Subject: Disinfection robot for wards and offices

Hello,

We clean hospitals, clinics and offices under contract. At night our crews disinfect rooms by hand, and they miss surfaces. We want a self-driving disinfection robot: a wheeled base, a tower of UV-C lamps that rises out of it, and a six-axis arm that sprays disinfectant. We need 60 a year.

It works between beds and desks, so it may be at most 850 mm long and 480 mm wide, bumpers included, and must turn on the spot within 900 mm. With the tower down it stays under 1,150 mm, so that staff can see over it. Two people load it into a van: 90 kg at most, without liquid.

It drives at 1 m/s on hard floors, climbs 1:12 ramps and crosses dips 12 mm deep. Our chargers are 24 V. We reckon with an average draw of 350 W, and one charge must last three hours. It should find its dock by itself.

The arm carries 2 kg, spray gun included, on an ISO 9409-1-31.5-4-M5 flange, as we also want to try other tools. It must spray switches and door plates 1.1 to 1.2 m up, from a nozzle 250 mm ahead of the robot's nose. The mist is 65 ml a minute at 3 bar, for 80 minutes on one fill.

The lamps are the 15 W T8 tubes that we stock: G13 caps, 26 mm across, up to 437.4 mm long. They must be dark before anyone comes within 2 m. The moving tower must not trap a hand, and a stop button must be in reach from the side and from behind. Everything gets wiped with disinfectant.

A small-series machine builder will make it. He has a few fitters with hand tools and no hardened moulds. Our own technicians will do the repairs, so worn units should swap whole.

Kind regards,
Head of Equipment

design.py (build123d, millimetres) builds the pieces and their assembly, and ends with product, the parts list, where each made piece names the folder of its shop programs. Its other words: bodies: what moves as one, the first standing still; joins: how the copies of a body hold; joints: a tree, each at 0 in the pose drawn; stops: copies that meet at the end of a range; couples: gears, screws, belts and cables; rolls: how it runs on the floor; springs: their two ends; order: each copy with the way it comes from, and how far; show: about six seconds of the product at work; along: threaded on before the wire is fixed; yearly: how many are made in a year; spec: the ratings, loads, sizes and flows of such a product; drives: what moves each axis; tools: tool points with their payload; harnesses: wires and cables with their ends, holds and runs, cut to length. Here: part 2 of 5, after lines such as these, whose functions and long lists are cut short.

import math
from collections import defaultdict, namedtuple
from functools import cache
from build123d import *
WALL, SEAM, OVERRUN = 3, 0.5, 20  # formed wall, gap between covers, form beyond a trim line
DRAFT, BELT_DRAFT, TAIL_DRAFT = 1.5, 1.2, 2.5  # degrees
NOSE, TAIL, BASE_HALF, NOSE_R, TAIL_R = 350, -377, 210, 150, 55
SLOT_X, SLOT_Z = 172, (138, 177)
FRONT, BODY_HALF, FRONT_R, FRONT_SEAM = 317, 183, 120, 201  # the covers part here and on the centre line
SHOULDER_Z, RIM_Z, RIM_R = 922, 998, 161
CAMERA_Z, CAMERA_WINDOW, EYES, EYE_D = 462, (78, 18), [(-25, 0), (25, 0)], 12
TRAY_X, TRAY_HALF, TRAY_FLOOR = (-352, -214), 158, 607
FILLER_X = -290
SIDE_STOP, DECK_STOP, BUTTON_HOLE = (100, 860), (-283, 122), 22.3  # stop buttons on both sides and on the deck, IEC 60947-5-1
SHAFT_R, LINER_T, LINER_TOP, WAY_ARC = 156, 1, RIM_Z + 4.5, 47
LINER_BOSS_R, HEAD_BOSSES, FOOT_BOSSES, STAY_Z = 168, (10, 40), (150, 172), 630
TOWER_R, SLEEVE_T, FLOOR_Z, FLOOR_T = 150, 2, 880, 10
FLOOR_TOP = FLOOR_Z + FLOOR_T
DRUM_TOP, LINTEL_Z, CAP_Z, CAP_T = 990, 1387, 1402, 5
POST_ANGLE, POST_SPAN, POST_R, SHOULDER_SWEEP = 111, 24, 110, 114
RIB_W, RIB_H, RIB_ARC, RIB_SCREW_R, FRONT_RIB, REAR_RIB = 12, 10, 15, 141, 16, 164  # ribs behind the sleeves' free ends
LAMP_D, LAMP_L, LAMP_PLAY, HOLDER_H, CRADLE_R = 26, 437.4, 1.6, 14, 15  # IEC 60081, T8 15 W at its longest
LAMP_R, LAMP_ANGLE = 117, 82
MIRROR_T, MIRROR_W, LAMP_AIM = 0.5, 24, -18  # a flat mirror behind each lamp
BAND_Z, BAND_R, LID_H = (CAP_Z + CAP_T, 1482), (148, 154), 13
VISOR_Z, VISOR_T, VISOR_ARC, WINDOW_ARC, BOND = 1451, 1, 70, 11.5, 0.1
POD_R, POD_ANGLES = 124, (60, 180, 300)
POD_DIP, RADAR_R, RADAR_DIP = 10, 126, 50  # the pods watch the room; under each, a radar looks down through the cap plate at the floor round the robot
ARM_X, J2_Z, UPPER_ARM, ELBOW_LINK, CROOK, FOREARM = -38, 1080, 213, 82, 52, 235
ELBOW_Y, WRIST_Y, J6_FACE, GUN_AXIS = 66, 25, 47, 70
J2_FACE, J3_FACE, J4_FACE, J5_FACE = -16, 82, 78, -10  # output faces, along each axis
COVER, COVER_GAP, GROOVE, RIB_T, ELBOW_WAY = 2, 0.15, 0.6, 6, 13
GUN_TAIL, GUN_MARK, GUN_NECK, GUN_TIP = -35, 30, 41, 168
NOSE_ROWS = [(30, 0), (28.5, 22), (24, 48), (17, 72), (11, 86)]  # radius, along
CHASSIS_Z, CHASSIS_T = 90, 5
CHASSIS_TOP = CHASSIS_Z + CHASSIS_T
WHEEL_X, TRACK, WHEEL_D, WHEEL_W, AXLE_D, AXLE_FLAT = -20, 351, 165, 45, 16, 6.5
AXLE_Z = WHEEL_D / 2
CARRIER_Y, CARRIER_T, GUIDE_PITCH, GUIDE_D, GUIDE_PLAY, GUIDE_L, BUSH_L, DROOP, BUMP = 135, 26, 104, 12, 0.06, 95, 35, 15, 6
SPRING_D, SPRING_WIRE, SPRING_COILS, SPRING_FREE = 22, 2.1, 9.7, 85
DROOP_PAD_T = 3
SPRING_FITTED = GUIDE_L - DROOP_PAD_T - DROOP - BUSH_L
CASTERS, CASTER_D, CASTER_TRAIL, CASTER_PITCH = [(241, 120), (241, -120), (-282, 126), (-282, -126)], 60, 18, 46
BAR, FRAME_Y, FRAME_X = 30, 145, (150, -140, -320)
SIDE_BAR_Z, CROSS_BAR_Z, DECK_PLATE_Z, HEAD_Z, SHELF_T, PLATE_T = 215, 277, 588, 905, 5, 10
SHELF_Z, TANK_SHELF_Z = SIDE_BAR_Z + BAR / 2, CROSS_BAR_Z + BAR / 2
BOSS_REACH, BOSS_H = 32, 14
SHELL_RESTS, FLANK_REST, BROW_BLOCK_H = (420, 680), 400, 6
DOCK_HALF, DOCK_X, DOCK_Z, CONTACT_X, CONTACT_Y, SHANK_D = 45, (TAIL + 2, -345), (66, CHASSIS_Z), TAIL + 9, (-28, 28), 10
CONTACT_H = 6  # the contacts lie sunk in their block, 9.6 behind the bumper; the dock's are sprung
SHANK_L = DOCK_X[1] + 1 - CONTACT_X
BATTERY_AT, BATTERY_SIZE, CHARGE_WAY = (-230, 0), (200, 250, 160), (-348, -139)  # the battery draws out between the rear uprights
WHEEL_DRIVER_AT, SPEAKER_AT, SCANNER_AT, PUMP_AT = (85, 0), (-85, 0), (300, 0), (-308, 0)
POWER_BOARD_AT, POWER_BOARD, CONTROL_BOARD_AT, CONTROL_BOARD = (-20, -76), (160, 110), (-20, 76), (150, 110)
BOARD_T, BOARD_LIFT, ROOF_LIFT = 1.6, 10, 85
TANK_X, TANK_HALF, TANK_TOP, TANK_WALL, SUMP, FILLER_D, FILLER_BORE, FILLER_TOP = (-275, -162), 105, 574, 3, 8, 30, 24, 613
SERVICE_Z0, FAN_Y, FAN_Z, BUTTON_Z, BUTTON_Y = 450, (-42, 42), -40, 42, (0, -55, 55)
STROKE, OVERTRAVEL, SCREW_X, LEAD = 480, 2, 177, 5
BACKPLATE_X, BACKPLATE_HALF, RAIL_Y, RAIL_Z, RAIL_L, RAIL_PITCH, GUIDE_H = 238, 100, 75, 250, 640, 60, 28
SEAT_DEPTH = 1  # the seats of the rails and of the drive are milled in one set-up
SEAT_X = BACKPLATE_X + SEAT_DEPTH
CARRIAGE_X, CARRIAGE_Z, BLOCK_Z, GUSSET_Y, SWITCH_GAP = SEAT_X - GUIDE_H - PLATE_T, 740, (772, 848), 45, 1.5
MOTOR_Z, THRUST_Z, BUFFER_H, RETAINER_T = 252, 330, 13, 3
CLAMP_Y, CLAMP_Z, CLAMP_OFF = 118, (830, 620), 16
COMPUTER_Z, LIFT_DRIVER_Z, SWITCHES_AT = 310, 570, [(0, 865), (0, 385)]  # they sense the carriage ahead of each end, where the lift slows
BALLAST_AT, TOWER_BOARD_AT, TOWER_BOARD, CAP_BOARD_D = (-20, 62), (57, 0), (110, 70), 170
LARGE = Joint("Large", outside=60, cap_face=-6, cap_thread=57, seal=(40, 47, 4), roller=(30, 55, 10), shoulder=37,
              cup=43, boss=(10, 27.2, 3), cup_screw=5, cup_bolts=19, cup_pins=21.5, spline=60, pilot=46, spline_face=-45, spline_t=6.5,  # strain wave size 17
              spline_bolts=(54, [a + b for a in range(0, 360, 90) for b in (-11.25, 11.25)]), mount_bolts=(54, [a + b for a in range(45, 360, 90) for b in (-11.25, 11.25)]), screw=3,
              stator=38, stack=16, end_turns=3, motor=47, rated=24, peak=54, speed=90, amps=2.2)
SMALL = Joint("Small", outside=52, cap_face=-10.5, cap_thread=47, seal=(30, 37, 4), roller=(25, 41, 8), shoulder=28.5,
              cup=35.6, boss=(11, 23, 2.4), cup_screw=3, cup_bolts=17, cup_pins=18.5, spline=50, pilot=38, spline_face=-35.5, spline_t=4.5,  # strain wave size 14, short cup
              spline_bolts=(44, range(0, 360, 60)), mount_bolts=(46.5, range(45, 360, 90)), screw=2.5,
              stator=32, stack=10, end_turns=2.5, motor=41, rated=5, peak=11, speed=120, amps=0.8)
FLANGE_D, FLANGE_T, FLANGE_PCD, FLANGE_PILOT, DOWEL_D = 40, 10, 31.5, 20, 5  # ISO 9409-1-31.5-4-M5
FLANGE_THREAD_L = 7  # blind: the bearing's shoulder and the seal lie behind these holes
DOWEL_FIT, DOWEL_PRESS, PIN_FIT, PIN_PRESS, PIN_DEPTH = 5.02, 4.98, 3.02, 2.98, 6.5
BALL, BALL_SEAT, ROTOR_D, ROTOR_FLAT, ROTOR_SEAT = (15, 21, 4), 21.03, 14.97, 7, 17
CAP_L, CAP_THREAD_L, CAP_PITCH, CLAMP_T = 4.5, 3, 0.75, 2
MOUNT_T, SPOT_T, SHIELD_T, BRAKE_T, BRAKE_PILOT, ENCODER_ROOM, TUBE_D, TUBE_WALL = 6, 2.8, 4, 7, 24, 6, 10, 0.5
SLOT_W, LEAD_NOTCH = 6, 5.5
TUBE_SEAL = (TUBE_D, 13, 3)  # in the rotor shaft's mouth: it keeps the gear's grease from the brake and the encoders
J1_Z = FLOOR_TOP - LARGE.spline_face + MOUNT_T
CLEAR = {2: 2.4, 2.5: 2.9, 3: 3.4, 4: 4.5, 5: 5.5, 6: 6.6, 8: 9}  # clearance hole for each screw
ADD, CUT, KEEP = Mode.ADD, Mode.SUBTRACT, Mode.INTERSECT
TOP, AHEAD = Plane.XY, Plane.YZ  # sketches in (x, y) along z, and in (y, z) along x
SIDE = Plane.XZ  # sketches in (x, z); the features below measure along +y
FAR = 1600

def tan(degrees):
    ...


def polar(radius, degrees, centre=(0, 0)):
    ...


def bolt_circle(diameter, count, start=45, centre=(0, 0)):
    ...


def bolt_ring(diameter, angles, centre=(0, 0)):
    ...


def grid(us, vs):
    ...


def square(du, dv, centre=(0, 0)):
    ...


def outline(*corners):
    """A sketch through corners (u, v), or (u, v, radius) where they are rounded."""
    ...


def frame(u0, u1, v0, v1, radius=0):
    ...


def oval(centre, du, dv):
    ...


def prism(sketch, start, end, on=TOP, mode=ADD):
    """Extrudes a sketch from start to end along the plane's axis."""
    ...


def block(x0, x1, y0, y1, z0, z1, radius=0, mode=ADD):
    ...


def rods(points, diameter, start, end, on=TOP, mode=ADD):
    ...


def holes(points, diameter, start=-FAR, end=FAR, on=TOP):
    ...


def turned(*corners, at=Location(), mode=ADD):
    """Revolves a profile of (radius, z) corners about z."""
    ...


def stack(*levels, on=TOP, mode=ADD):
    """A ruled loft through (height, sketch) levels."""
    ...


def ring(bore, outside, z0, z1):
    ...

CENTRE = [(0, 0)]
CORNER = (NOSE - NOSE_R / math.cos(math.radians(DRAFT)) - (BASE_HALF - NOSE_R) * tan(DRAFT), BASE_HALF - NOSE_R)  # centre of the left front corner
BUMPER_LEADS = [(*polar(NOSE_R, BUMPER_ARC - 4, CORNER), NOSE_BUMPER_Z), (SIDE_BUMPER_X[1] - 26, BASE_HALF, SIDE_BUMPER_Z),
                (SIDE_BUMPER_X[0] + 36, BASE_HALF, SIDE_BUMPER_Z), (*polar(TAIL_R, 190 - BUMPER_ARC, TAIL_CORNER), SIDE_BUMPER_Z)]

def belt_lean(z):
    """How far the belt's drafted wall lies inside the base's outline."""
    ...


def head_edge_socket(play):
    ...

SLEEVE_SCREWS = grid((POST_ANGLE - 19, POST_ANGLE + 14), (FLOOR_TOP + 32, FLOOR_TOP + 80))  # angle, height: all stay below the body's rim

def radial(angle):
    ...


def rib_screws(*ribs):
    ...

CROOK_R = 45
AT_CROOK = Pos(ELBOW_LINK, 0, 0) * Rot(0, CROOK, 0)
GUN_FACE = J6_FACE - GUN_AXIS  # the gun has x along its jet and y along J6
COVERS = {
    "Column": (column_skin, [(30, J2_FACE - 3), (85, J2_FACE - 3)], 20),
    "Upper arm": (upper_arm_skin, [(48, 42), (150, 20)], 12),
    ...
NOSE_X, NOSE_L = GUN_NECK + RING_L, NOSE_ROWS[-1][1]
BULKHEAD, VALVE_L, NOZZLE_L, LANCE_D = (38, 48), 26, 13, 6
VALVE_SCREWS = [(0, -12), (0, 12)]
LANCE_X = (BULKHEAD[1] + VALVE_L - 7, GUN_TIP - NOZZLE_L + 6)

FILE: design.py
def make_gun_nose():
    with BuildPart() as part:
        with BuildSketch(Plane.XZ):
            with BuildLine():
                Spline(*NOSE_ROWS)
                Polyline(NOSE_ROWS[-1], (0, NOSE_L), (0, -8), (25.4, -8), (25.8, -7), (25.8, 0), NOSE_ROWS[0])
            make_face()
        revolve(axis=Axis.Z)
        for angle in (90, 210, 330):  # scoops
            on = radial(angle)
            stack((8, outline((-4, 20, 3), (4, 20, 3), (2, 62, 1.5), (-2, 62, 1.5))), (31, outline((-20, 5, 10), (20, 5, 10), (12, 84, 11), (-12, 84, 11))), on=on, mode=CUT)
        holes(CENTRE, 46, -8, 1)
        holes(CENTRE, LANCE_D + 0.6)
        holes(CENTRE, 13.4, GUN_TIP - NOZZLE_L - NOSE_X, NOSE_L)
    return part.part


def make_lance():
    return ring(3, LANCE_D, 0, LANCE_X[1] - LANCE_X[0])


def make_nozzle():
    with BuildPart() as part:
        turned((0, 0), (6, 0), (6.5, 0.5), (6.5, NOZZLE_L - 2), (5, NOZZLE_L), (0, NOZZLE_L))
        holes(CENTRE, LANCE_D, 0, 7)
        holes(CENTRE, 2, 0, NOZZLE_L - 0.5)
        holes(CENTRE, 0.4)
    return part.part


# ---------------------------------------------------------------- Arm bones
def flange_holes(centre, dowel, start, end, on, fit=DOWEL_FIT):
    """ISO 9409-1-31.5-4-M5, with the dowel toward the given angle."""
    holes([centre], FLANGE_PILOT, start, end, on)
    holes(bolt_circle(FLANGE_PCD, 4, dowel + 45, centre), CLEAR[5], start, end, on)
    holes([polar(FLANGE_PCD / 2, dowel, centre)], fit, start, end, on)


def module_holes(size, centre, start, end, on, leads=1):
    """A joint's seat, with a notch on the side where the motor's leads lie as it goes in."""
    holes([centre], size.motor + 0.1, start, end, on)
    prism(oval((centre[0], centre[1] + leads * (size.motor / 2 - 2)), 7, 10), start, end, on, CUT)
    holes(bolt_ring(*size.mount_bolts, centre), CLEAR[size.screw], start, end, on)


def cover_threads(link, on=TOP):
    _, screws, seat = COVERS[link]
    for side in (1, -1):
        holes(screws, 3, side * seat, side * (seat - 7), on)


def make_column_bone():
    top, y = J2_Z - J1_Z, J2_FACE - 6
    with BuildPart() as part:
        prism(outline((y, -20), (20, -20, 16), (20, 20, 16), (y, 20)), 0, 10, AHEAD)
        prism(outline((0, -20), (top + 21, -20, 19), (top + 21, 20, 19), (0, 20)), y, J2_FACE, SIDE)
        prism(frame(0, top - 18, -14, 14), y - RIB_T, y, SIDE)
        flange_holes((0, 0), 0, 0, 10, AHEAD)
        flange_holes((top, 0), 0, y, J2_FACE, SIDE)
        prism(frame(top - 75, top, -5.5, 5.5, 5.4), y - RIB_T, J2_FACE, SIDE, CUT)  # cable way
        cover_threads("Column")
    return part.part


J2_MOUNT, J3_MOUNT = J2_FACE - LARGE.spline_face + MOUNT_T, J3_FACE + LARGE.spline_face - MOUNT_T
SMALL_MOUNT = SMALL.spline_face - MOUNT_T


def make_upper_arm_bone():
    with BuildPart() as part:
        rods(CENTRE, LARGE.outside + 1, J2_MOUNT, J2_MOUNT + 10, SIDE)
        rods([(UPPER_ARM, 0)], LARGE.outside + 1, J3_MOUNT - 10, J3_MOUNT, SIDE)
        prism(outline((25, 39), (46, 39, 8), (150, 14), (UPPER_ARM - 25, 14), (UPPER_ARM - 25, 26), (152, 26, 8), (48, 51), (25, 51)), -12, 12)
        module_holes(LARGE, (0, 0), J2_MOUNT, J2_MOUNT + 10, SIDE)
        module_holes(LARGE, (UPPER_ARM, 0), J3_MOUNT - 10, J3_MOUNT, SIDE, -1)
        cover_threads("Upper arm")
    return part.part


def make_elbow_bone():
    """About the crook, with x along J4."""
    y, x = J3_FACE - ELBOW_Y, J4_FACE + SMALL_MOUNT
    back = Rot(0, 0, CROOK) * Pos(-ELBOW_LINK, 0)
    axis = polar(ELBOW_LINK, 180 + CROOK)

    def strap(start, half, rounding):
        knee, ends = half * tan(CROOK / 2), [(*tuple((back * Pos(start, v)).position)[:2], rounding) for v in (half, -half)]
        return outline(ends[0], (-knee, half, CROOK_R + half), (x, half), (x, -half), (knee, -half, CROOK_R - half), ends[1])

    with BuildPart() as part:
        prism(strap(-21, 20, 19), y, y + 6, SIDE)
        prism(strap(18, 20, 0), y + 6, y + 8, SIDE)
        prism(strap(18, 14, 0), y + 8, y + 6 + RIB_T, SIDE)
        for side in (1, -1):
            prism(outline((4, side * 45), (4, side * 14, 12), (x, side * 14), (x, side * 45)), y, y + 8, SIDE, CUT)
            prism(frame(-70, 0, *sorted((side * 12.5, side * 23.5))), y, y + 3.4, SIDE, CUT)  # the key's way to its screw
        prism(frame(-9, x, -45, 45), y, y + 5, SIDE, CUT)  # room for the motor
        rods(CENTRE, SMALL.outside + 1, x - 6, x, AHEAD)
        module_holes(SMALL, (0, 0), x - 6, x, AHEAD)
        flange_holes(axis, 180 + CROOK, y, y + 6, SIDE)
        prism(back * frame(0, 58, -ELBOW_WAY / 2, ELBOW_WAY / 2, 5.4), y, y + 6 + RIB_T, SIDE, CUT)  # cable way
        cover_threads("Elbow", Plane(AT_CROOK.inverse()))
    return part.part


def make_forearm_bone():
    y, x = J5_FACE + SMALL_MOUNT, J4_FACE + 10
    with BuildPart() as part:
        prism(outline((-22, -13), (-15, -20, 6), (21, -20, 19), (21, 20, 19), (-15, 20, 6), (-22, 13)), J4_FACE, x, AHEAD)
        rods([(FOREARM, 0)], SMALL.outside + 1, y - 6, y, SIDE)
        prism(outline((x, -12), (x - 3, -12), (x - 3, -22), (x, -22, 8), (x + 12, -28), (198, y - 8), (FOREARM - 22, y - 8), (FOREARM - 22, y), (198, y, 10), (x, -17.5, 2.1)), -13, 13)
        flange_holes((0, 0), 0, J4_FACE, x, AHEAD, DOWEL_PRESS)
        module_holes(SMALL, (FOREARM, 0), y - 6, y, SIDE, -1)
        cover_threads("Forearm")
    return part.part


def make_wrist_bone():
    x, y = J6_FACE + SMALL_MOUNT, J5_FACE + 6
    with BuildPart() as part:
        prism(frame(-20, 21, -20, 20, 16), J5_FACE, y, SIDE)
        prism(frame(y, WRIST_Y, -20, 20), x - 6, x, AHEAD)
        rods([(WRIST_Y, 0)], SMALL.outside + 1, x - 6, x, AHEAD)
        module_holes(SMALL, (WRIST_Y, 0), x - 6, x, AHEAD)
        flange_holes((0, 0), 0, J5_FACE, y, SIDE, DOWEL_PRESS)
        prism(frame(-30, x + 1, -5, 5), J5_FACE, WRIST_Y - 10, SIDE, CUT)  # cable way
        cover_threads("Wrist")
    return part.part


def make_gun_bracket():
    y = GUN_FACE + 6
    with BuildPart() as part:
        rods(CENTRE, SMALL.outside, *BULKHEAD, AHEAD)
        block(0, FAR, -FAR, GUN_FACE, -FAR, FAR, mode=CUT)
        prism(outline((-21, -20, 19), (11, -20, 12), (20, -12, 6), (BULKHEAD[0], -12), (BULKHEAD[0], 12), (20, 12, 6), (11, 20, 12), (-21, 20, 19)), GUN_FACE, y, SIDE)
        flange_holes((0, 0), 180, GUN_FACE, y, SIDE, DOWEL_PRESS)
        holes(VALVE_SCREWS, CLEAR[3], *BULKHEAD, AHEAD)
        prism(oval((5, 0), 28, 16), *BULKHEAD, AHEAD, CUT)
        cover_threads("Gun")
    return part.part


# ---------------------------------------------------------------- Joint modules
def stations(size):
    """Rear faces of the motor housing, the end shield and the brake, and the board's front."""
    housing = stack_ends(size)[0] - size.end_turns - 1.5
    return housing, housing - SHIELD_T, housing - SHIELD_T - BRAKE_T, housing - SHIELD_T - BRAKE_T - ENCODER_ROOM


def stack_ends(size):
    front = size.spline_face - MOUNT_T - 0.5 - size.end_turns
    return front - size.stack, front


def roller_ends(size):
    return size.cap_face - CAP_L - size.roller[2], size.cap_face - CAP_L


def hub_end(size):
    """It stops 0.2 short of the clamp ring, so that the screws grip the bearing."""
    return roller_ends(size)[0] + CLAMP_T + 0.2


def boss_ends(size):
    face = roller_ends(size)[0] - CLAMP_T / 2
    return face - size.boss[2], face


def rear_screws(size):
    return bolt_circle(size.motor - 4.5, 3, 30)


def cup_screws(size):
    return bolt_circle(size.cup_bolts, 6, 0)


def cup_pins(size):
    return bolt_circle(size.cup_pins, 2, 90)


LEAD_IN = 0.4
LEADS = 90  # the side on which the motor's and the brake's leads come out
TUBE_END = -5


def make_output_flange(size):
    r, c, hub, face = FLANGE_D / 2, LEAD_IN, hub_end(size), roller_ends(size)[1]
    bore, lip, pilot, seal, seat = TUBE_D / 2 + 0.025, TUBE_D / 2 - TUBE_WALL, FLANGE_PILOT / 2, size.seal[0] / 2, size.roller[0] / 2
    with BuildPart() as part:
        turned((pilot + c, 0), (r - c, 0), (r, -c), *[(r, -FLANGE_T), (seal, -FLANGE_T)] * (seal < r), (seal, face + 0.5), (size.shoulder / 2, face), (seat, face), (seat, hub + c), (seat - c, hub),
               (bore + c, hub), (bore, hub + c), (bore, TUBE_END), (lip, TUBE_END), (lip, -4), (pilot, -4), (pilot, -c))
        holes(bolt_circle(FLANGE_PCD, 4), 5, -FLANGE_THREAD_L, 0)
        holes([(FLANGE_PCD / 2, 0)], DOWEL_PRESS if size is LARGE else DOWEL_FIT, -6, 0)
        holes(cup_screws(size), size.cup_screw, hub, hub + size.cup_screw + 4.5)
        holes(cup_pins(size), PIN_PRESS, hub, hub + PIN_DEPTH)
    return part.part


def make_clamp_ring(size):
    """Sits in the output bearing, clamps its inner ring and centres the flexspline's boss."""
    back, c = roller_ends(size)[0], 0.3
    bore, spigot, r, recess = TUBE_D / 2 + 0.25, size.roller[0] / 2 - 0.005, size.shoulder / 2, size.boss[1] / 2 + 0.01
    with BuildPart() as part:
        turned((bore, back + CLAMP_T), (spigot - c, back + CLAMP_T), (spigot, back + CLAMP_T - c), (spigot, back), (r, back), (r, back - CLAMP_T),
               (recess + c, back - CLAMP_T), (recess, back - CLAMP_T + c), (recess, boss_ends(size)[1]), (bore, boss_ends(size)[1]))
        holes(cup_screws(size), CLEAR[size.cup_screw])
        holes(cup_pins(size), PIN_FIT)
    return part.part


def make_centring_bush():
    """Centres the next bone on the flange, and rounds the cables' way out."""
    r = FLANGE_PILOT / 2 - 0.02
    with BuildPart() as part:
        turned((5, -4), (r - LEAD_IN, -4), (r, LEAD_IN - 4), (r, 2 - LEAD_IN), (r - LEAD_IN, 2), (8, 2), (5, -3))
    return part.part


def make_bearing_cap(size):
    """A threaded ring that clamps the bearing's outer ring and carries the seal."""
    r, seat, c, top = size.cap_thread / 2, size.seal[1] / 2, LEAD_IN, size.cap_face
    with BuildPart() as part:
        turned((seat + c, top), (r, top), (r, top - CAP_THREAD_L), (r - 0.55, top - CAP_THREAD_L), (r - 0.55, top - CAP_L), (seat, top - CAP_L), (seat, top - c))
        holes(bolt_circle(r + seat - 0.4, 2, 0), 2.1, top - 2, top)  # for a pin spanner
    return part.part


def make_gear_housing(size):
    (shoulder, face), top, back, c = roller_ends(size), size.cap_face, size.spline_face + size.spline_t, LEAD_IN
    r, thread, seat, pilot, run_out = size.outside / 2, size.cap_thread / 2, size.roller[1] / 2, size.pilot / 2, top - CAP_THREAD_L - 0.5
    with BuildPart() as part:
        turned((thread, top), (r, top), (r, back), (pilot + c, back), (pilot, back + c), (pilot, shoulder), (seat, shoulder), (seat, face - 0.9),
               (thread - 0.4, face - 0.3), (thread - 0.4, run_out), (thread, run_out))
        holes(bolt_ring(*size.spline_bolts), 3, back, back + size.spline_t + 1)
    return part.part


def lead_z(size):
    return stations(size)[0] + LEAD_NOTCH / 2


def head_slots(size, z0, z1):
    """The way in for the circular spline's screws."""
    diameter, angles = size.spline_bolts
    for angle in angles:
        prism(Rot(0, 0, angle) * oval((diameter / 2 + 5, 0), 10 + SLOT_W, SLOT_W), z0, z1, mode=CUT)


def make_motor_housing(size):
    z, back, iron, c = size.spline_face, stations(size)[0], stack_ends(size)[1], LEAD_IN
    r, body, pilot, stator, seat, web = size.outside / 2, size.motor / 2, size.pilot / 2, size.stator / 2 + 0.02, BALL_SEAT / 2, z - MOUNT_T
    with BuildPart() as part:
        turned((pilot + c, z), (r, z), (r, web), (body, web), (body, back + c), (body - c, back), (stator + c, back), (stator, back + c), (stator, iron), (stator - 0.7, iron), (stator - 0.7, web),
               (seat + c, web), (seat, web + c), (seat, web + BALL[2]), (9.5, web + BALL[2]), (9.5, z - 1.2), (pilot, z - 1.2), (pilot, z - c))
        holes(bolt_ring(*size.mount_bolts), size.screw, web, z)
        holes(bolt_ring(*size.spline_bolts), CLEAR[3], web, z)
        head_slots(size, back, z - SPOT_T)  # the heads lie under the mounting face
        holes(rear_screws(size), 2, back, back + 5)
        block(-SLOT_W / 2, SLOT_W / 2, 0, r, back, back + LEAD_NOTCH, mode=CUT)
    return part.part


def make_end_shield(size):
    (z, back, *_), c = stations(size), LEAD_IN
    body, spigot, seat, pilot, floor = size.motor / 2, size.stator / 2, BALL_SEAT / 2, BRAKE_PILOT / 2 - 0.02, z + 1 - BALL[2]
    with BuildPart() as part:
        turned((seat + c, z + 1), (spigot - c, z + 1), (spigot, z + 1 - c), (spigot, z), (body, z), (body, back), (pilot, back), (pilot, back - 0.7), (9.5, back - 0.7), (9.5, floor), (seat, floor), (seat, z + 1 - c))
        holes(rear_screws(size), CLEAR[2], back, z)
        if size is SMALL:
            head_slots(size, back, z)
    return part.part


def make_rotor_shaft(size):
    (housing, shield, brake, _), c, web = stations(size), 0.3, size.spline_face - MOUNT_T
    front, back, bore, seat = size.spline_face + size.spline_t, brake - 2.4, TUBE_D / 2 + 0.5, ROTOR_D / 2
    with BuildPart() as part:
        turned((bore, front - TUBE_SEAL[2]), (TUBE_SEAL[1] / 2, front - TUBE_SEAL[2]), (TUBE_SEAL[1] / 2, front), (seat - c, front), (seat, front - c), (seat, web), (ROTOR_SEAT / 2, web), (ROTOR_SEAT / 2, housing + 1.6), (seat, housing + 1.6), (seat, back + c), (seat - c, back), (bore, back))
        for z0, z1 in ((size.spline_face + 0.5, front), (back, shield - 1)):  # flats for the wave generator and the brake's hub
            block(ROTOR_FLAT, 10, -10, 10, z0, z1, mode=CUT)
    return part.part


def make_cable_tube(size):
    return ring(TUBE_D - 2 * TUBE_WALL, TUBE_D, stations(size)[3] + 1, TUBE_END)


def make_encoder_spacer(size):
    """Keeps dust from the encoders; brass sleeves in its notches bear the screws."""
    _, _, brake, board = stations(size)
    with BuildPart() as part:
        add(ring(size.motor - 3, size.motor, board, brake))
        rods(rear_screws(size), 6.6, board, brake)
        rods(CENTRE, size.motor - 0.6, board, brake, mode=KEEP)
        for x, y in rear_screws(size):
            prism(Pos(x, y) * Rot(0, 0, math.degrees(math.atan2(y, x))) * oval((2, 0), 8.2, 4.2), board, brake, mode=CUT)
    return part.part


def make_joint_board(size):
    """Its plugs face +z, away from the encoders."""
    with BuildPart() as part:
        add(ring(TUBE_D + 1, size.motor, 0, BOARD_T))
        holes(rear_screws(size), 2.2)
    return part.part


def make_circular_spline(size):
    z = size.spline_face
    with BuildPart() as part:
        rods(CENTRE, size.spline, z, z + size.spline_t)
        rods(CENTRE, size.pilot - 0.02, z - 1, z + size.spline_t + 1.5)
        holes(CENTRE, size.cup + 0.3)
        holes(bolt_ring(*size.spline_bolts) + bolt_ring(*size.mount_bolts) * (size is LARGE), CLEAR[3])
    return part.part


def make_flexspline(size):
    (back, face), r, bore, boss = boss_ends(size), size.cup / 2, size.boss[0] / 2 + 0.02, size.boss[1] / 2
    with BuildPart() as part:
        turned((bore, face), (boss, face), (boss, back + 0.6), (r, back + 0.6), (r, size.spline_face), (r - 0.6, size.spline_face), (r - 0.6, back), (bore, back))
        holes(cup_screws(size), CLEAR[size.cup_screw])
        holes(cup_pins(size), PIN_FIT)
    return part.part


def make_diamond_pin():
    """Relieved toward the round pin: its lands carry torque, and the distance of the holes may scatter."""
    with BuildPart() as part:
        prism(outline((2, 0), (0, 1.1), (-2, 0), (0, -1.1)), PIN_DEPTH, 12)
        rods(CENTRE, 3, 0, 12, mode=KEEP)
        rods(CENTRE, 3, 0, PIN_DEPTH)
    return part.part


def flatted_bore():
    prism(oval((0, 0), BALL[0], BALL[0]) - frame(ROTOR_FLAT + 0.02, 10, -10, 10), -200, 0, mode=CUT)


def make_wave_generator(size):
    with BuildPart() as part:
        rods(CENTRE, size.cup - 1.4, size.spline_face + 0.5, size.spline_face + size.spline_t)
        flatted_bore()
    return part.part


def make_stator(size):
    back, front = stack_ends(size)
    with BuildPart() as part:
        add(ring(size.stator - 11.4, size.stator, back, front))
        add(ring(size.stator - 10, size.stator - 2.6, back - size.end_turns, front + size.end_turns))
    return part.part


def make_roller_ring(size, inner):
    bore, outside, _ = size.roller
    pitch = (bore + outside) / 2
    return ring(*(bore, pitch - 0.1) if inner else (pitch, outside), *roller_ends(size))


def make_ball_ring(inner):
    bore, outside, width = BALL
    seat, r, middle = (bore if inner else outside) / 2, (bore + outside) / 4 - 0.05 * inner, width / 2
    with BuildPart() as part:
        turned((seat, 0), (r, 0), (r, middle - 0.7), (r + 0.7, middle), (r, middle + 0.7), (r, width), (seat, width))
    return part.part


def make_shaft_seal(size):
    bore, outside, width = size.seal
    return ring(bore, outside + 0.2, -width, 0)


def make_tube_seal():
    """Its lip faces the gear, and runs on the cable tube."""
    lip, seat, width = TUBE_SEAL[0] / 2, TUBE_SEAL[1] / 2 + 0.1, TUBE_SEAL[2]
    with BuildPart() as part:
        turned((lip + 0.4, 0), (seat, 0), (seat, LEAD_IN - width), (seat - 0.3, -width), (lip + 0.4, -width), (lip, -1.2), (lip, -0.7))
    return part.part


def make_board_grommet():
    """Stands still with the board and is narrower than the cable tube: wires and hose bend over it, clear of the tube's turning end."""
    bore, seat = TUBE_D / 2 - TUBE_WALL - 0.2, TUBE_D / 2 + 0.6
    with BuildPart() as part:
        turned((bore, -0.6), (seat, -0.6), (seat, BOARD_T), (seat + 0.8, BOARD_T), (seat + 0.8, BOARD_T + 1), (bore, BOARD_T + 1, 1.8))
    return part.part


def make_rotor(size):
    return ring(ROTOR_SEAT + 0.04, size.stator - 12, *stack_ends(size))


def brake_drive(play):
    return oval((0, 0), 20.4 + play, 20.4 + play) & frame(-12, 12, -9 - play / 2, 9 + play / 2)


def make_brake(size):
    """Coil, armature and steel counter plate, round the disc's gap."""
    _, shield, brake, _ = stations(size)
    with BuildPart() as part:
        add(ring(22, size.motor, brake, shield))
        holes(CENTRE, BRAKE_PILOT, shield - 1, shield)
        holes(CENTRE, size.stator - 1, shield - 2.4, shield - 1)
        holes(rear_screws(size), CLEAR[2])
    return part.part


def make_brake_disc(size):
    """It floats along the flats of its hub."""
    shield = stations(size)[1]
    with BuildPart() as part:
        rods(CENTRE, size.stator - 2, shield - 2.3, shield - 1.1)
        prism(brake_drive(0.06), -200, 0, mode=CUT)
    return part.part


def make_brake_hub(size):
    shield = stations(size)[1]
    with BuildPart() as part:
        prism(brake_drive(0), shield - 6, shield - 1)
        flatted_bore()
    return part.part


# ---------------------------------------------------------------- Hole patterns
def both(points):
    return [(x, side * y) for side in (1, -1) for x, y in points]


def moved(points, by):
    return [(u + by[0], v + by[1]) for u, v in points]


def board_holes(size, centre=(0, 0)):
    return square(size[0] - 10, size[1] - 10, centre)


UPRIGHTS = grid(FRAME_X, (FRAME_Y, -FRAME_Y))
GUIDES = grid((-GUIDE_PITCH / 2, GUIDE_PITCH / 2), (0,))
AXLE_SCREWS = grid((-15, 15), (0,))
BATTERY_FEET, KEEPERS, KEEPER_D = grid((-108,), (-50, 50)), grid((108,), (-40, 40)), 7
DRIVER_FEET, SPEAKER_FEET, SCANNER_FEET = square(60, 142), square(42, 42), square(44, 44)
COMPUTER_FEET, LIFT_DRIVER_FEET, BALLAST_FEET, PUMP_FEET, LIGHT_FEET = square(80, 128), grid((0,), (-64, 64)), grid((-65, 65), (0,)), grid((12,), (-52, 52)), grid((0,), (-36, 36))
BACKPLATE_ENDS = grid((BACKPLATE_X + PLATE_T / 2,), (-55, 0, 55))
SKIRT_BOSSES = grid((-280, 110), (BASE_HALF - WALL - BOSS_REACH,))
BELT_BOSSES = [(x, BASE_HALF - WALL - BOSS_REACH - round(belt_lean(z + BOSS_H / 2), 2), z) for x, z in ((-95, SHELF_Z + SHELF_T), (105, SHELF_Z + SHELF_T), (-200, TANK_SHELF_Z + SHELF_T))]
DECK_BOSSES, SHOULDER_BOSS = grid((-280, -240), (BODY_HALF - WALL - BOSS_REACH,)), (180, BODY_HALF - WALL - BOSS_REACH)
WELL_POSTS, DOCK_SCREWS = both([(192, 158)]), both([(-355, 10)])
SHELF_SCREWS, TANK_SHELF_SCREWS = grid((-60, 70), (FRAME_Y, -FRAME_Y)), grid(FRAME_X[1:], (-90, 90))
TRAY_SCREWS, RIM_SCREWS, LID_SCREWS = square(80, 220, (sum(TRAY_X) / 2, 0)), both([(180, 95)]), bolt_circle(200, 3, 60)
TANK_FEET, TANK_PADS = both([(sum(TANK_X) / 2, 60)]), [(-195, 0), *both([(-262, 72)])]
SERVICE_SCREWS, DOOR_SCREWS = square(2 * FRAME_Y, 140), square(2 * FRAME_Y, 110, (0, 180))
ROOF_POSTS = grid((-114, 96), (-66, 66))
BROW = Pos(*CORNER) * Rot(0, 0, DRAFT) * Pos(NOSE_R - WALL - 20, -40)  # the left skirt's screw over the scanner's slot
BROW_SCREWS = both([tuple(BROW.position)[:2]])
CORNER_LIGHT = Pos(*polar(118, 45, CORNER)) * Rot(0, 0, 45)
RAIL_HOLES = [20 + k * RAIL_PITCH for k in range(11)]
BLOCK_SCREWS = [p for at in grid((RAIL_Y, -RAIL_Y), BLOCK_Z) for p in square(26, 26, at)]
GUSSET_BACK, GUSSET_TOP = (770, 855), (100, 170)
CARRIAGE_TOP = both([(CARRIAGE_X + PLATE_T / 2, 25)])
NUT_SCREWS = bolt_circle(38, 4, 45)
BRACKET_SCREWS, RETAINER_SCREWS, SERVO_SCREWS = grid((-20, 20), (MOTOR_Z + 14, THRUST_Z - 14)), square(30, 30), bolt_circle(70, 4, 45)
BUFFER_X = 206
FRONT_PILLARS = grid((-50, 50), (420, 700))
CAMERA_SCREWS, CAMERA_SIZE = grid((-22.5, 22.5), (0,)), (90, 25, 25)
CAP_CAMERA_X = 112
CAMERA_FOOT = both([(-14, 20)])
CLAMP_SCREWS = grid((-19,), (-10, 10))
SWITCH_SCREWS = grid((0,), (-11, 11))
LAMPS = both([polar(LAMP_R, LAMP_ANGLE)])
LAMP_PLACES = [Rot(0, 0, side * LAMP_ANGLE) * Pos(LAMP_R, 0) for side in (1, -1)]
LAMP_PLATE_T, LAMP_PLATE_SCREWS = 6, grid((-21,), (-10, 10))
LAMP_LEAD = 10  # the holders' leads lie so far toward the tower's axis
POST_PORTS, POST_WEB, DUCT_R, DUCT_ANGLES = (-20.5, 14), -5, 135, (2.5, -11.5)  # signals climb in the post's rear hollow, the lamps' leads in its front one
POST_SCREWS = both([polar(139, POST_ANGLE + a) for a in POST_PORTS])
LAMP_LEADS = both([polar(LAMP_R - LAMP_LEAD, LAMP_ANGLE)])
DUCT, LAMP_DUCT = (polar(DUCT_R, POST_ANGLE + angle) for angle in DUCT_ANGLES)
CAP_BOARD_SCREWS = square(90, 90)
RADARS, RADAR_FEET = [Rot(0, 0, angle) * Pos(RADAR_R, 0) for angle in POD_ANGLES], both([(0, 18)])


def tower_plate_holes():
    holes(POST_SCREWS, CLEAR[6])
    holes(both([DUCT, LAMP_DUCT]), 18)
    holes(both(rib_screws(FRONT_RIB)), CLEAR[4])

# ---------------------------------------------------------------- Chassis and frame
def make_chassis_plate():
    half, well = BASE_HALF - 8, TRACK / 2 - WHEEL_W / 2 - 3
    with BuildPart() as part:
        prism(outline((NOSE - 10, -half, NOSE_R - 8), (NOSE - 10, half, NOSE_R - 8), (TAIL + 12, half, TAIL_R - 8), (TAIL + 12, -half, TAIL_R - 8)), 0, CHASSIS_T)
        for side in (1, -1):
            for reach, y in ((WHEEL_D / 2 + 6, well), (26, CARRIER_Y - 18), (14, 62)):
                block(WHEEL_X - reach, WHEEL_X + reach, *sorted((side * y, side * BASE_HALF * 2)), 0, CHASSIS_T, 4, CUT)
            prism(oval((BUMPER_LEADS[1][0] - 24, side * half), 20, 16), 0, CHASSIS_T, mode=CUT)  # the bumpers' leads come up here
        holes(UPRIGHTS, CLEAR[8])
        holes(BACKPLATE_ENDS + both(moved(GUIDES, (WHEEL_X, CARRIER_Y))), CLEAR[6])
        holes([p for at in CASTERS for p in square(CASTER_PITCH, CASTER_PITCH, at)] + moved(BATTERY_FEET + KEEPERS, BATTERY_AT), 5)
        holes(both(SKIRT_BOSSES) + WELL_POSTS + DOCK_SCREWS + moved(DRIVER_FEET, WHEEL_DRIVER_AT), 4)
        holes(moved(SPEAKER_FEET, SPEAKER_AT) + both([tuple((CORNER_LIGHT * Pos(*p)).position)[:2] for p in LIGHT_FEET]), 3)
        holes(moved(SCANNER_FEET, SCANNER_AT), CLEAR[4])
        holes([SPEAKER_AT] + bolt_circle(26, 6, 0, SPEAKER_AT), 7)
        holes([CHARGE_WAY], 18)
    return part.part


CARRIER_Z = CHASSIS_TOP + DROOP_PAD_T + DROOP - AXLE_Z  # underside of the carrier's arms, from the axle


def make_wheel_carrier():
    arm, top, stop = GUIDE_PITCH / 2 + 15, CARRIER_Z + BUSH_L, CHASSIS_TOP + GUIDE_L - BUMP - AXLE_Z
    half = [(22, AXLE_FLAT, 0), (22, CARRIER_Z, 5.5), (arm, CARRIER_Z, 3), (arm, top, 3), (26, top, 8), (12, stop, 3)]
    with BuildPart() as part:
        prism(outline(*half, *[(-x, z, r) for x, z, r in half[::-1]]), -CARRIER_T / 2, CARRIER_T / 2, SIDE)
        holes(GUIDES, GUIDE_D + 4)
        holes(AXLE_SCREWS, 6, AXLE_FLAT, AXLE_FLAT + 14)
    return part.part


def make_axle_cap():
    with BuildPart() as part:
        prism(outline((-22, -16, 3), (22, -16, 3), (22, AXLE_FLAT - 0.3), (-22, AXLE_FLAT - 0.3)), -CARRIER_T / 2, CARRIER_T / 2, SIDE)
        prism(oval((0, AXLE_D / 2), AXLE_D, 2 * AXLE_D), -FAR, FAR, SIDE, CUT)
        holes(AXLE_SCREWS, CLEAR[6])
    return part.part


def make_guide_post():
    r = (GUIDE_D - GUIDE_PLAY) / 2
    with BuildPart() as part:
        turned((0, 0), (r - 0.5, 0), (r, 0.5), (r, GUIDE_L - 0.5), (r - 0.5, GUIDE_L), (0, GUIDE_L))
        holes(CENTRE, 6, 0, 14)
        holes(CENTRE, 6, GUIDE_L - 14, GUIDE_L)
    return part.part


def make_wheel_spring():
    return ring(SPRING_D - 2 * SPRING_WIRE, SPRING_D, 0, SPRING_FITTED)


def make_spring_bridge():
    with BuildPart() as part:
        block(-GUIDE_PITCH / 2 - 14, GUIDE_PITCH / 2 + 14, -CARRIER_T / 2, CARRIER_T / 2, 0, CHASSIS_T, 5)
        holes(GUIDES, CLEAR[6])
    return part.part


@cache
def bar_section():
    """30 x 30 frame profile with 8 mm slots."""
    slot = [(BAR / 2, 4.1), (12.8, 4.1), (12.8, 8.2), (10.2, 8.2), (6.5, 4.5)]
    with BuildSketch() as section:
        RectangleRounded(BAR, BAR, 2)
        with PolarLocations(0, 4):
            add(outline(*slot, *[(u, -v) for u, v in slot[::-1]]), mode=CUT)
        Circle(3.4, mode=CUT)
    return section.face()


def make_bar(length, along_x=(), along_y=()):
    with BuildPart() as part:
        prism(bar_section(), 0, length)
        holes(CENTRE, 8, 0, 20)
        holes(CENTRE, 8, length - 20, length)
        for heights, on in ((along_x, AHEAD), (along_y, SIDE)):
            for z in heights:
                holes([(0, z - CHASSIS_TOP)], 8.2, on=on)
    return part.part


def make_tall_upright():
    return make_bar(HEAD_Z - CHASSIS_TOP, [SIDE_BAR_Z])


def make_rear_upright():
    return make_bar(DECK_PLATE_Z - CHASSIS_TOP, [SIDE_BAR_Z], [CROSS_BAR_Z])


def make_frame_bar():
    return make_bar(2 * FRAME_Y - BAR)


def make_board_shelf():
    with BuildPart() as part:
        block(FRAME_X[1] + 18, FRAME_X[0] - 18, -190, 190, 0, SHELF_T, 6)
        block(-100, 60, -16, 16, 0, SHELF_T, 12, CUT)  # cable way
        holes(SHELF_SCREWS, CLEAR[5])
        holes(both([p[:2] for p in BELT_BOSSES[:2]]) + ROOF_POSTS, 4)
        holes(board_holes(POWER_BOARD, POWER_BOARD_AT) + board_holes(CONTROL_BOARD, CONTROL_BOARD_AT), 3)
    return part.part


def make_drip_roof():
    """Keeps what runs down the tower off the boards."""
    with BuildPart() as part:
        block(FRAME_X[1] + 18, 106, -FRAME_Y, FRAME_Y, 0, WALL, 6)
        holes(ROOF_POSTS, CLEAR[4])
    return part.part


def make_tank_shelf():
    with BuildPart() as part:
        block(FRAME_X[2] - 14, FRAME_X[1] + 14, 17 - FRAME_Y, FRAME_Y - 17, 0, SHELF_T, 4)
        block(BELT_BOSSES[2][0] - 25, BELT_BOSSES[2][0] + 25, -190, 190, 0, SHELF_T, 6)
        holes(TANK_SHELF_SCREWS, CLEAR[5])
        holes(both([BELT_BOSSES[2][:2]]) + moved(PUMP_FEET, PUMP_AT), 4)
        holes(TANK_FEET[1:], 45.5)
        prism(oval(TANK_FEET[0], 45.5, 52), 0, SHELF_T, mode=CUT)  # takes up the moulding's shrinkage
    return part.part


def make_deck_plate():
    with BuildPart() as part:
        block(FRAME_X[2] - BAR / 2, FRAME_X[1] + BAR / 2, -FRAME_Y - BAR / 2, FRAME_Y + BAR / 2, 0, SHELF_T, 4)
        holes(CENTRE, 2 * (SHAFT_R + 3))
        holes(UPRIGHTS[2:], CLEAR[8])
        holes(both(DECK_BOSSES + bolt_ring(2 * LINER_BOSS_R, FOOT_BOSSES)) + TRAY_SCREWS, 4)
        holes([(FILLER_X, 0)], FILLER_D + 6)
        holes([DECK_STOP], 30)
    return part.part


def make_service_panel():
    with BuildPart() as part:
        block(-FRAME_Y - 12, FRAME_Y + 12, -86, 86, 0, 2, 4)
        holes(SERVICE_SCREWS, CLEAR[5])
        holes(grid(BUTTON_Y, (BUTTON_Z,)), BUTTON_HOLE)
        for y in FAN_Y:
            holes(square(50, 50, (y, FAN_Z)), CLEAR[4])  # 60 mm fan
            for k in range(-3, 4):
                prism(oval((y, FAN_Z + 7.5 * k), round(2 * math.sqrt(28**2 - (8 * k) ** 2)), 4.6), 0, 2, mode=CUT)
    return part.part


def make_dock_block():
    contacts = grid(CONTACT_Y, (sum(DOCK_Z) / 2,))
    with BuildPart() as part:
        block(*DOCK_X, -DOCK_HALF, DOCK_HALF, *DOCK_Z, 3)
        holes(DOCK_SCREWS, CLEAR[4])
        holes(DOCK_SCREWS, 8.6, DOCK_Z[0], CHASSIS_Z - 5)
        holes(contacts, SHANK_D + 0.3, on=AHEAD)
        holes(contacts, 18.4, DOCK_X[0], CONTACT_X, AHEAD)
    return part.part


def make_charging_contact():
    """Its shank passes through the block, so that the cable's lug is clamped on copper."""
    r = SHANK_D / 2
    with BuildPart() as part:
        turned((0, -SHANK_L), (r - LEAD_IN, -SHANK_L), (r, LEAD_IN - SHANK_L), (r, 0), (8.5, 0), (9, 0.5), (9, CONTACT_H - 1), (8, CONTACT_H), (0, CONTACT_H))
        holes(CENTRE, 5, -SHANK_L, 11.5 - SHANK_L)
    return part.part


def make_cover_boss(lean=0):
    """Bonded to a cover by its +y face."""
    tip = BOSS_H / 2 * tan(lean)
    with BuildPart() as part:
        prism(outline((-8, 0), (BOSS_REACH + tip, 0), (BOSS_REACH - tip, BOSS_H), (BOSS_REACH - 4, BOSS_H), (10, 5), (-8, 5)), -15, 15, AHEAD)
        holes(CENTRE, CLEAR[4])
    return part.part


def make_shoulder_boss():
    knee = SHOULDER_Z - 0.5 - HEAD_Z - PLATE_T
    top = BOSS_REACH - (BOSS_H - knee) * (BODY_HALF - RIM_R) / (RIM_Z - SHOULDER_Z)
    with BuildPart() as part:
        prism(outline((-8, 0), (BOSS_REACH, 0), (BOSS_REACH, knee), (top, BOSS_H), (top - 4, BOSS_H), (10, 5), (-8, 5)), -14, 14, AHEAD)
        holes(CENTRE, CLEAR[4])
    return part.part


def make_brow_boss():
    """Bonded behind the skirt's strip over the scanner's slot."""
    with BuildPart() as part:
        prism(outline((-7, 0), (15, 0), (15, -5), (20, -5), (20, 5), (-7, 5)), -15, 15, SIDE)
        holes(CENTRE, CLEAR[4])
    return part.part


def make_brow_block():
    x, y = BROW_SCREWS[0]
    with BuildPart() as part:
        block(x - 14, x + 10, -y - 15, y + 15, 0, BROW_BLOCK_H, 3)
        holes(BROW_SCREWS, 5)
    return part.part


def make_shell_rest(half):
    """Bonded to a side shell; it bears on an upright, with its tongue in the slot."""
    gap = half - WALL - FRAME_Y - BAR / 2
    side = [(3, -5), (3.8, -4), (3.8, 0), (12, 0), (12, gap)]
    with BuildPart() as part:
        prism(outline(*side, *[(-x, y) for x, y in side[::-1]]), -12, 12)
    return part.part


BAY_X = BACKPLATE_X + PLATE_T  # the backplate's front


def make_front_pillar():
    length = FRONT - WALL - BAY_X
    with BuildPart() as part:
        turned((2.5, 0), (7, 0), (7, length - 9), (12, length - 3), (12, length), (2.5, length))
    return part.part


WELL_LINE = [(SLOT_X - 2, BASE_HALF - 8), (BAY_X + 8, 106)]


def make_well_plate(floor):
    inset = WALL + SEAM
    half = [(NOSE - 2 - inset, BASE_HALF - inset, NOSE_R - inset), (SLOT_X - 5, BASE_HALF - inset, 0), *([(SLOT_X - 5, 170, 0), (188, 120, 6)] if floor else [(SLOT_X - 5, 195, 0)]), (BAY_X + 5, 103, 0)]
    with BuildPart() as part:
        prism(outline(*half, *[(x, -y, r) for x, y, r in half[::-1]]), 0, WALL)
        if floor:
            holes([SCANNER_AT], 58)
            holes(WELL_POSTS, CLEAR[4])
    return part.part


def make_well_wall():
    with BuildPart() as part:
        with BuildSketch():
            with BuildLine():
                FilletPolyline(*WELL_LINE, *[(x, -y) for x, y in WELL_LINE[::-1]], radius=30)
            trace(line_width=WALL)
        extrude(amount=SLOT_Z[1] - SLOT_Z[0])
    return part.part


TANK_Z = TANK_SHELF_Z + SHELF_T
OUTLET_AT, OUTLET_HOLE, OUTLET_PORT = TANK_FEET[1], 20, (0, -16, 7)
DRAIN_AT, DRAIN_HOLE, DRAIN_PORT = TANK_FEET[0], 14, (0, -18, -10)
COCK_Z, COCK_PORT, COCK_SCREW = 168, (14, 0, 18), (0, 12)  # the drain's cock stands on an upright, behind the right hatch


def tank_form(inset):
    i, r = inset, 12 - inset
    with BuildPart() as form:
        prism(outline((TANK_X[1] - i, TANK_Z + i, r + 2), (TANK_X[1] - i, TANK_TOP - i, r + 2), (FILLER_X - 34 + i, TANK_TOP - i, r + 2), (FILLER_X - 34 + i, TANK_TOP - 36 + i, r + 2),
                      (TANK_X[0] + i, TANK_TOP - 46 + i, 12 + i), (TANK_X[0] + i, TANK_Z + i, r + 2)), i - TANK_HALF, TANK_HALF - i, SIDE)
        fillet(form.edges().filter_by(lambda e: abs(e.center().Y) > 1), r)
        for at in TANK_FEET:
            turned((0, i - SUMP), (21.5 - i, i - SUMP, 6 - i), (22 - i, i, i), (24, i), (24, i + 1), (0, i + 1), at=Pos(*at, TANK_Z))
        roof, neck = TANK_TOP - i, FILLER_D / 2 - i
        turned((0, roof - 1), (neck + 4, roof - 1), (neck + 4, roof), (neck, roof, i), (neck, FILLER_TOP - i), (0, FILLER_TOP - i), at=Pos(FILLER_X, 0))
    return form.part


def make_tank():
    with BuildPart() as part:
        add(tank_form(0))
        add(tank_form(TANK_WALL), mode=CUT)
        holes([(FILLER_X, 0)], FILLER_BORE, FILLER_TOP - TANK_WALL, FILLER_TOP)
        holes([OUTLET_AT], OUTLET_HOLE, TANK_TOP - TANK_WALL, TANK_TOP)
        holes([DRAIN_AT], DRAIN_HOLE, TANK_Z - SUMP, TANK_Z - SUMP + TANK_WALL)
    return part.part


# ---------------------------------------------------------------- Lift and tower frame
def make_backplate():
    """Drawn in (y, z), as seen from the front."""
    with BuildPart() as part:
        block(-BACKPLATE_HALF, BACKPLATE_HALF, CHASSIS_TOP, HEAD_Z, 0, PLATE_T)
        block(0, CLAMP_Y + 14, CLAMP_Z[1] - 18, CLAMP_Z[1] + 18, 0, PLATE_T, 5)
        block(-45, 45, 730, 810, 0, PLATE_T, 12, CUT)
        block(-45, 45, 120, 215, 0, PLATE_T, 12, CUT)
        for y in (RAIL_Y, -RAIL_Y):  # the left rail lies against its seat's edge, and the right one is run in from it
            block(y - (7.5 if y > 0 else 8.5), y + 8.5, RAIL_Z - 8, RAIL_Z + RAIL_L + 8, 0, SEAT_DEPTH, 6.5, CUT)
        block(-35, 35, MOTOR_Z - 3, THRUST_Z + 3, 0, SEAT_DEPTH, 6.5, CUT)
        holes(grid((RAIL_Y, -RAIL_Y), [RAIL_Z + z for z in RAIL_HOLES]) + moved(COMPUTER_FEET, (0, COMPUTER_Z)) + moved(LIFT_DRIVER_FEET, (0, LIFT_DRIVER_Z)) + moved(CLAMP_SCREWS, (CLAMP_Y, CLAMP_Z[1])), 4)
        holes(BRACKET_SCREWS, CLEAR[6])
        holes(FRONT_PILLARS, CLEAR[4])
        holes(moved(CAMERA_SCREWS, (0, CAMERA_Z)), CLEAR[3])
        holes([p for at in SWITCHES_AT for p in moved(SWITCH_SCREWS, at)], 3)
        holes(moved(SWITCHES_AT, (48, 12)), 20)
        for z0, z1 in ((CHASSIS_TOP, CHASSIS_TOP + 18), (HEAD_Z - 14, HEAD_Z)):
            holes([(y, PLATE_T / 2) for _, y in BACKPLATE_ENDS], 6, z0, z1, SIDE)
    return part.part


def make_carriage_plate():
    with BuildPart() as part:
        block(-98, 98, CARRIAGE_Z, FLOOR_Z, 0, PLATE_T, 3)
        block(0, CLAMP_Y + 14, CLAMP_Z[0] - 18, CLAMP_Z[0] + 18, 0, PLATE_T, 5)
        fillet(part.edges().filter_by(Axis.Z).filter_by_position(Axis.X, 97, 99).filter_by_position(Axis.Y, CLAMP_Z[0] - 19, CLAMP_Z[0] + 19), 7)
        block(-35, 35, 0, THRUST_Z + BUFFER_H + STROKE - OVERTRAVEL, 0, PLATE_T, 7, CUT)
        holes(BLOCK_SCREWS, CLEAR[4])
        holes(grid((GUSSET_Y, -GUSSET_Y), GUSSET_BACK), CLEAR[6])
        holes(moved(CLAMP_SCREWS, (CLAMP_Y, CLAMP_Z[0])), 4)
        holes([(y, PLATE_T / 2) for _, y in CARRIAGE_TOP], 6, FLOOR_Z - 12, FLOOR_Z, SIDE)
    return part.part


def make_gusset():
    """Drawn in (x, z)."""
    with BuildPart() as part:
        prism(outline((CARRIAGE_X, FLOOR_Z), (82, FLOOR_Z), (82, FLOOR_Z - 22, 8), (CARRIAGE_X - 24, 755, 8), (CARRIAGE_X, 755)), -PLATE_T / 2, PLATE_T / 2)
        holes([(156, 828)], 36)
        holes(grid(GUSSET_TOP, (0,)), 6, FLOOR_Z - 12, FLOOR_Z, SIDE)
        holes(grid(GUSSET_BACK, (0,)), 6, CARRIAGE_X - 12, CARRIAGE_X, AHEAD)
    return part.part


SEAT_LEAD = 0.6


def bearing_seat(centre, diameter, floor, mouth):
    r = diameter / 2
    turned((0, floor), (r, floor), (r, mouth - math.copysign(SEAT_LEAD, mouth - floor)), (r + SEAT_LEAD, mouth), (0, mouth), at=Pos(*centre), mode=CUT)


def make_drive_bracket():
    """About the screw's axis."""
    back = SEAT_X - SCREW_X
    with BuildPart() as part:
        block(-32, back, -32, 32, MOTOR_Z, THRUST_Z)
        prism(frame(-50, 38, MOTOR_Z + 10, THRUST_Z - 22, 8), -FAR, FAR, SIDE, CUT)
        holes(CENTRE, 50, MOTOR_Z, MOTOR_Z + 10)  # 60 mm servo flange
        holes(SERVO_SCREWS, 5, MOTOR_Z, MOTOR_Z + 10)
        holes(CENTRE, 24.5, THRUST_Z - 22, THRUST_Z)
        bearing_seat(CENTRE[0], 28, THRUST_Z - 16, THRUST_Z)
        holes(RETAINER_SCREWS, 4, THRUST_Z - 9, THRUST_Z)
        holes([(BUFFER_X - SCREW_X, 0)], 5, THRUST_Z - 9, THRUST_Z)
        holes(BRACKET_SCREWS, 6, back - 13, back, AHEAD)
    return part.part


def make_bearing_retainer():
    with BuildPart() as part:
        block(-20, 20, -20, 20, 0, RETAINER_T, 4)
        holes(CENTRE, 24.5)
        holes(RETAINER_SCREWS, CLEAR[4])
    return part.part


def make_head_plate():
    half = [(BAY_X + 3, 117, 20), (205, 166, 20), (132, 166, 6), (132, 132 * tan(WAY_ARC), 10), (*polar(POST_R, WAY_ARC), 0)]
    with BuildPart() as part:
        prism(outline(*half, *[(x, -y, r) for x, y, r in half[::-1]]), 0, PLATE_T)
        holes(CENTRE, 2 * SHAFT_R)
        prism(head_edge_socket(SEAM), 0, PLATE_T, mode=CUT)
        holes([(SCREW_X, 0)], 22)
        bearing_seat((SCREW_X, 0), 26, PLATE_T - 1, 0)  # the bearing floats in it
        holes(UPRIGHTS[:2], CLEAR[8])
        holes(BACKPLATE_ENDS, CLEAR[6])
        holes(RIM_SCREWS + both([SHOULDER_BOSS, *bolt_ring(2 * LINER_BOSS_R, HEAD_BOSSES)]), 4)
        holes([(BUFFER_X - 4, 0)], 5)
    return part.part


def make_tower_floor():
    with BuildPart() as part:
        rods(CENTRE, 2 * TOWER_R, 0, FLOOR_T)
        block(0, CARRIAGE_X + PLATE_T + 2, -60, 60, 0, FLOOR_T, 8)
        fillet(part.edges().filter_by(Axis.Z).filter_by_position(Axis.X, 130, 145), 12)
        block(CARRIAGE_X + PLATE_T - 1, BACKPLATE_X, -14, 14, 0, FLOOR_T, 2, CUT)  # the limit switches pass here
        module_holes(LARGE, (ARM_X, 0), 0, FLOOR_T, TOP)
        tower_plate_holes()
        holes(LAMPS, CLEAR[4])
        holes(LAMP_LEADS, 7)
        holes(grid(GUSSET_TOP, (GUSSET_Y, -GUSSET_Y)) + CARRIAGE_TOP, CLEAR[6])
        holes([(SCREW_X, 0)], 27)  # it goes on over the screw's upper bearing
        holes(moved(NUT_SCREWS, (SCREW_X, 0)), 5)
        holes(both(moved(BALLAST_FEET, BALLAST_AT)), 4)
        holes(board_holes(TOWER_BOARD, TOWER_BOARD_AT), 3)
    return part.part


@cache
def post_section():
    """A hollow extrusion, dished for the arm's shoulder, with a flat for the lamp's mirror."""
    outer, wall = TOWER_R - SLEEVE_T, 2.5
    lamp = Pos(*polar(LAMP_R, LAMP_ANGLE - POST_ANGLE)) * Rot(0, 0, LAMP_AIM - POST_ANGLE)

    def shape(inset):
        apex = (inset / math.sin(math.radians(POST_SPAN)), 0)
        with BuildSketch() as sketch:
            Circle(outer - inset)
            Circle(POST_R + inset, mode=CUT)
            add(outline(apex, polar(200, -POST_SPAN, apex), polar(200, POST_SPAN, apex)), mode=KEEP)
            add(lamp * frame(-CRADLE_R - inset, CRADLE_R, -MIRROR_W, MIRROR_W), mode=CUT)
            with Locations(polar(ARM_X, -POST_ANGLE)):
                Circle(SHOULDER_SWEEP + inset, mode=CUT)
            if inset:
                add(Rot(0, 0, POST_WEB) * frame(0, outer, -wall / 2, wall / 2), mode=CUT)
                add(Rot(0, 0, POST_PORTS[1]) * frame(0, outer, -6, 6), mode=CUT)  # ribs for the end screws and the sleeve's
                add(Rot(0, 0, POST_PORTS[0]) * frame(132, TOWER_R + 10, -15, 8, 4), mode=CUT)
        return sketch.sketch

    with BuildSketch() as section:
        add(shape(0))
        add(shape(wall), mode=CUT)
    return section.face()


POST_L = CAP_Z - FLOOR_TOP


def make_tower_post():
    """Alike at both ends: turned over, it is the right post."""
    with BuildPart() as part:
        prism(post_section(), -POST_L / 2, POST_L / 2)
        for end in (1, -1):
            holes([polar(139, angle) for angle in POST_PORTS], 6, end * POST_L / 2, end * (POST_L / 2 - 18))
            for angle, z in SLEEVE_SCREWS:
                holes([(0, end * (z - FLOOR_TOP - POST_L / 2))], 4, TOWER_R - 8, TOWER_R, radial(angle - POST_ANGLE))
    return part.part


def make_flat_reflector():
    with BuildPart() as part:
        block(-CRADLE_R, MIRROR_T - CRADLE_R, -MIRROR_W / 2, MIRROR_W / 2, 0, LAMP_L)
    return part.part


def make_cap_plate():
    with BuildPart() as part:
        rods(CENTRE, 2 * TOWER_R - 2, 0, CAP_T)
        tower_plate_holes()
        holes(LID_SCREWS + moved(CAMERA_FOOT, (CAP_CAMERA_X, 0)), 4)
        holes(CAP_BOARD_SCREWS + [tuple((at * Pos(*p)).position)[:2] for at in RADARS for p in RADAR_FEET], 3)
        holes(both(rib_screws(REAR_RIB)), CLEAR[4])
        for at in RADARS:
            prism(at * radar_nose(0.3), 0, CAP_T, mode=CUT)
        holes(LAMPS, LAMP_D + 2)
        holes([tuple((at * Pos(*p)).position)[:2] for at in LAMP_PLACES for p in LAMP_PLATE_SCREWS], 4)
    return part.part


def make_lamp_plate():
    """Carries a lamp's upper holder; with the lid and this plate off, the lamp draws out upward."""
    with BuildPart() as part:
        block(-28, 12, -17, 17, 0, LAMP_PLATE_T, 6)
        holes(CENTRE + LAMP_PLATE_SCREWS, CLEAR[4])
        holes([(-LAMP_LEAD, 0)], 7)
    return part.part


def make_camera_bracket():
    t, height = 2, VISOR_Z - BAND_Z[0]
    with BuildPart() as part:
        prism(outline((-22, 0), (0, 0, 2 * t), (0, height + 10), (-t, height + 10), (-t, t, t), (-22, t)), -30, 30, SIDE)
        holes(CAMERA_FOOT, CLEAR[4])
        holes(moved(CAMERA_SCREWS, (0, height)), CLEAR[3], on=AHEAD)
        prism(frame(-10, 10, height - 7, height + 20, 3), -t, 0, AHEAD, CUT)
    return part.part


def make_board(size):
    with BuildPart() as part:
        block(-size[0] / 2, size[0] / 2, -size[1] / 2, size[1] / 2, 0, BOARD_T, 3)
        holes(board_holes(size), 3.2)
    return part.part


def make_cap_board():
    with BuildPart() as part:
        rods(CENTRE, CAP_BOARD_D, 0, BOARD_T)
        holes(CAP_BOARD_SCREWS, 3.2)
    return part.part


# ---------------------------------------------------------------- Standard parts
CAP_HEADS = {2: (3.8, 1.5), 2.5: (4.5, 2), 3: (5.5, 2.5), 4: (7, 3), 5: (8.5, 4), 6: (10, 5)}  # ISO 4762: head, key
BUTTON_HEADS = {3: (5.7, 2), 4: (7.6, 2.5), 5: (9.5, 3), 6: (10.5, 4), 8: (14, 5)}  # ISO 7380
STUD_L = 5


def hexagon(across):
    return outline(*bolt_circle(across / math.cos(math.radians(30)), 6, 0))


def make_cap_screw(d, length):
    head, key = CAP_HEADS[d]
    with BuildPart() as part:
        turned((0, -length), (d / 2, -length), (d / 2, 0), (head / 2, 0), (head / 2, d), (0, d))
        prism(hexagon(key), 0.45 * d, d, mode=CUT)
    return part.part


def make_button_screw(d, length):
    (head, key), high = BUTTON_HEADS[d], 0.55 * d
    with BuildPart() as part:
        turned((0, -length), (d / 2, -length), (d / 2, 0), (head / 2, 0), (0.45 * head, 0.4 * high), (0.6 * key, high), (0, high))
        prism(hexagon(key), 0.4 * high, high, mode=CUT)
    return part.part


def make_standoff(d, length, across=None):
    with BuildPart() as part:
        prism(hexagon(across or CAP_HEADS[d][0]), 0, length)
        rods(CENTRE, d, -STUD_L, 0)
        holes(CENTRE, d, length - 2 * d, length)
    return part.part


def make_slot_nut():
    half = [(3.9, -0.6), (3.9, -2.2), (8, -2.2), (8, -4.6), (4.8, -7.8)]
    with BuildPart() as part:
        prism(outline(*half, *[(-y, z) for y, z in half[::-1]]), -8, 8, AHEAD)
        holes(CENTRE, 5)
    return part.part


def make_nut(d, across, height):
    with BuildPart() as part:
        prism(hexagon(across), 0, height)
        holes(CENTRE, d)
    return part.part


def make_round(*steps):
    """A turned part from (diameter, from, to) steps."""
    with BuildPart() as part:
        for step in steps:
            rods(CENTRE, *step)
    return part.part


def make_grommet(hole):
    """A flanged rubber bush, 0.2 over its hole."""
    r = hole / 2
    with BuildPart() as part:
        turned((r - 1, -4.8), (r + 0.1, -4.8), (r + 0.1, 0), (r + 0.8, 0), (r + 0.8, 1), (r - 1, 1))
    return part.part


TIE_H = 4
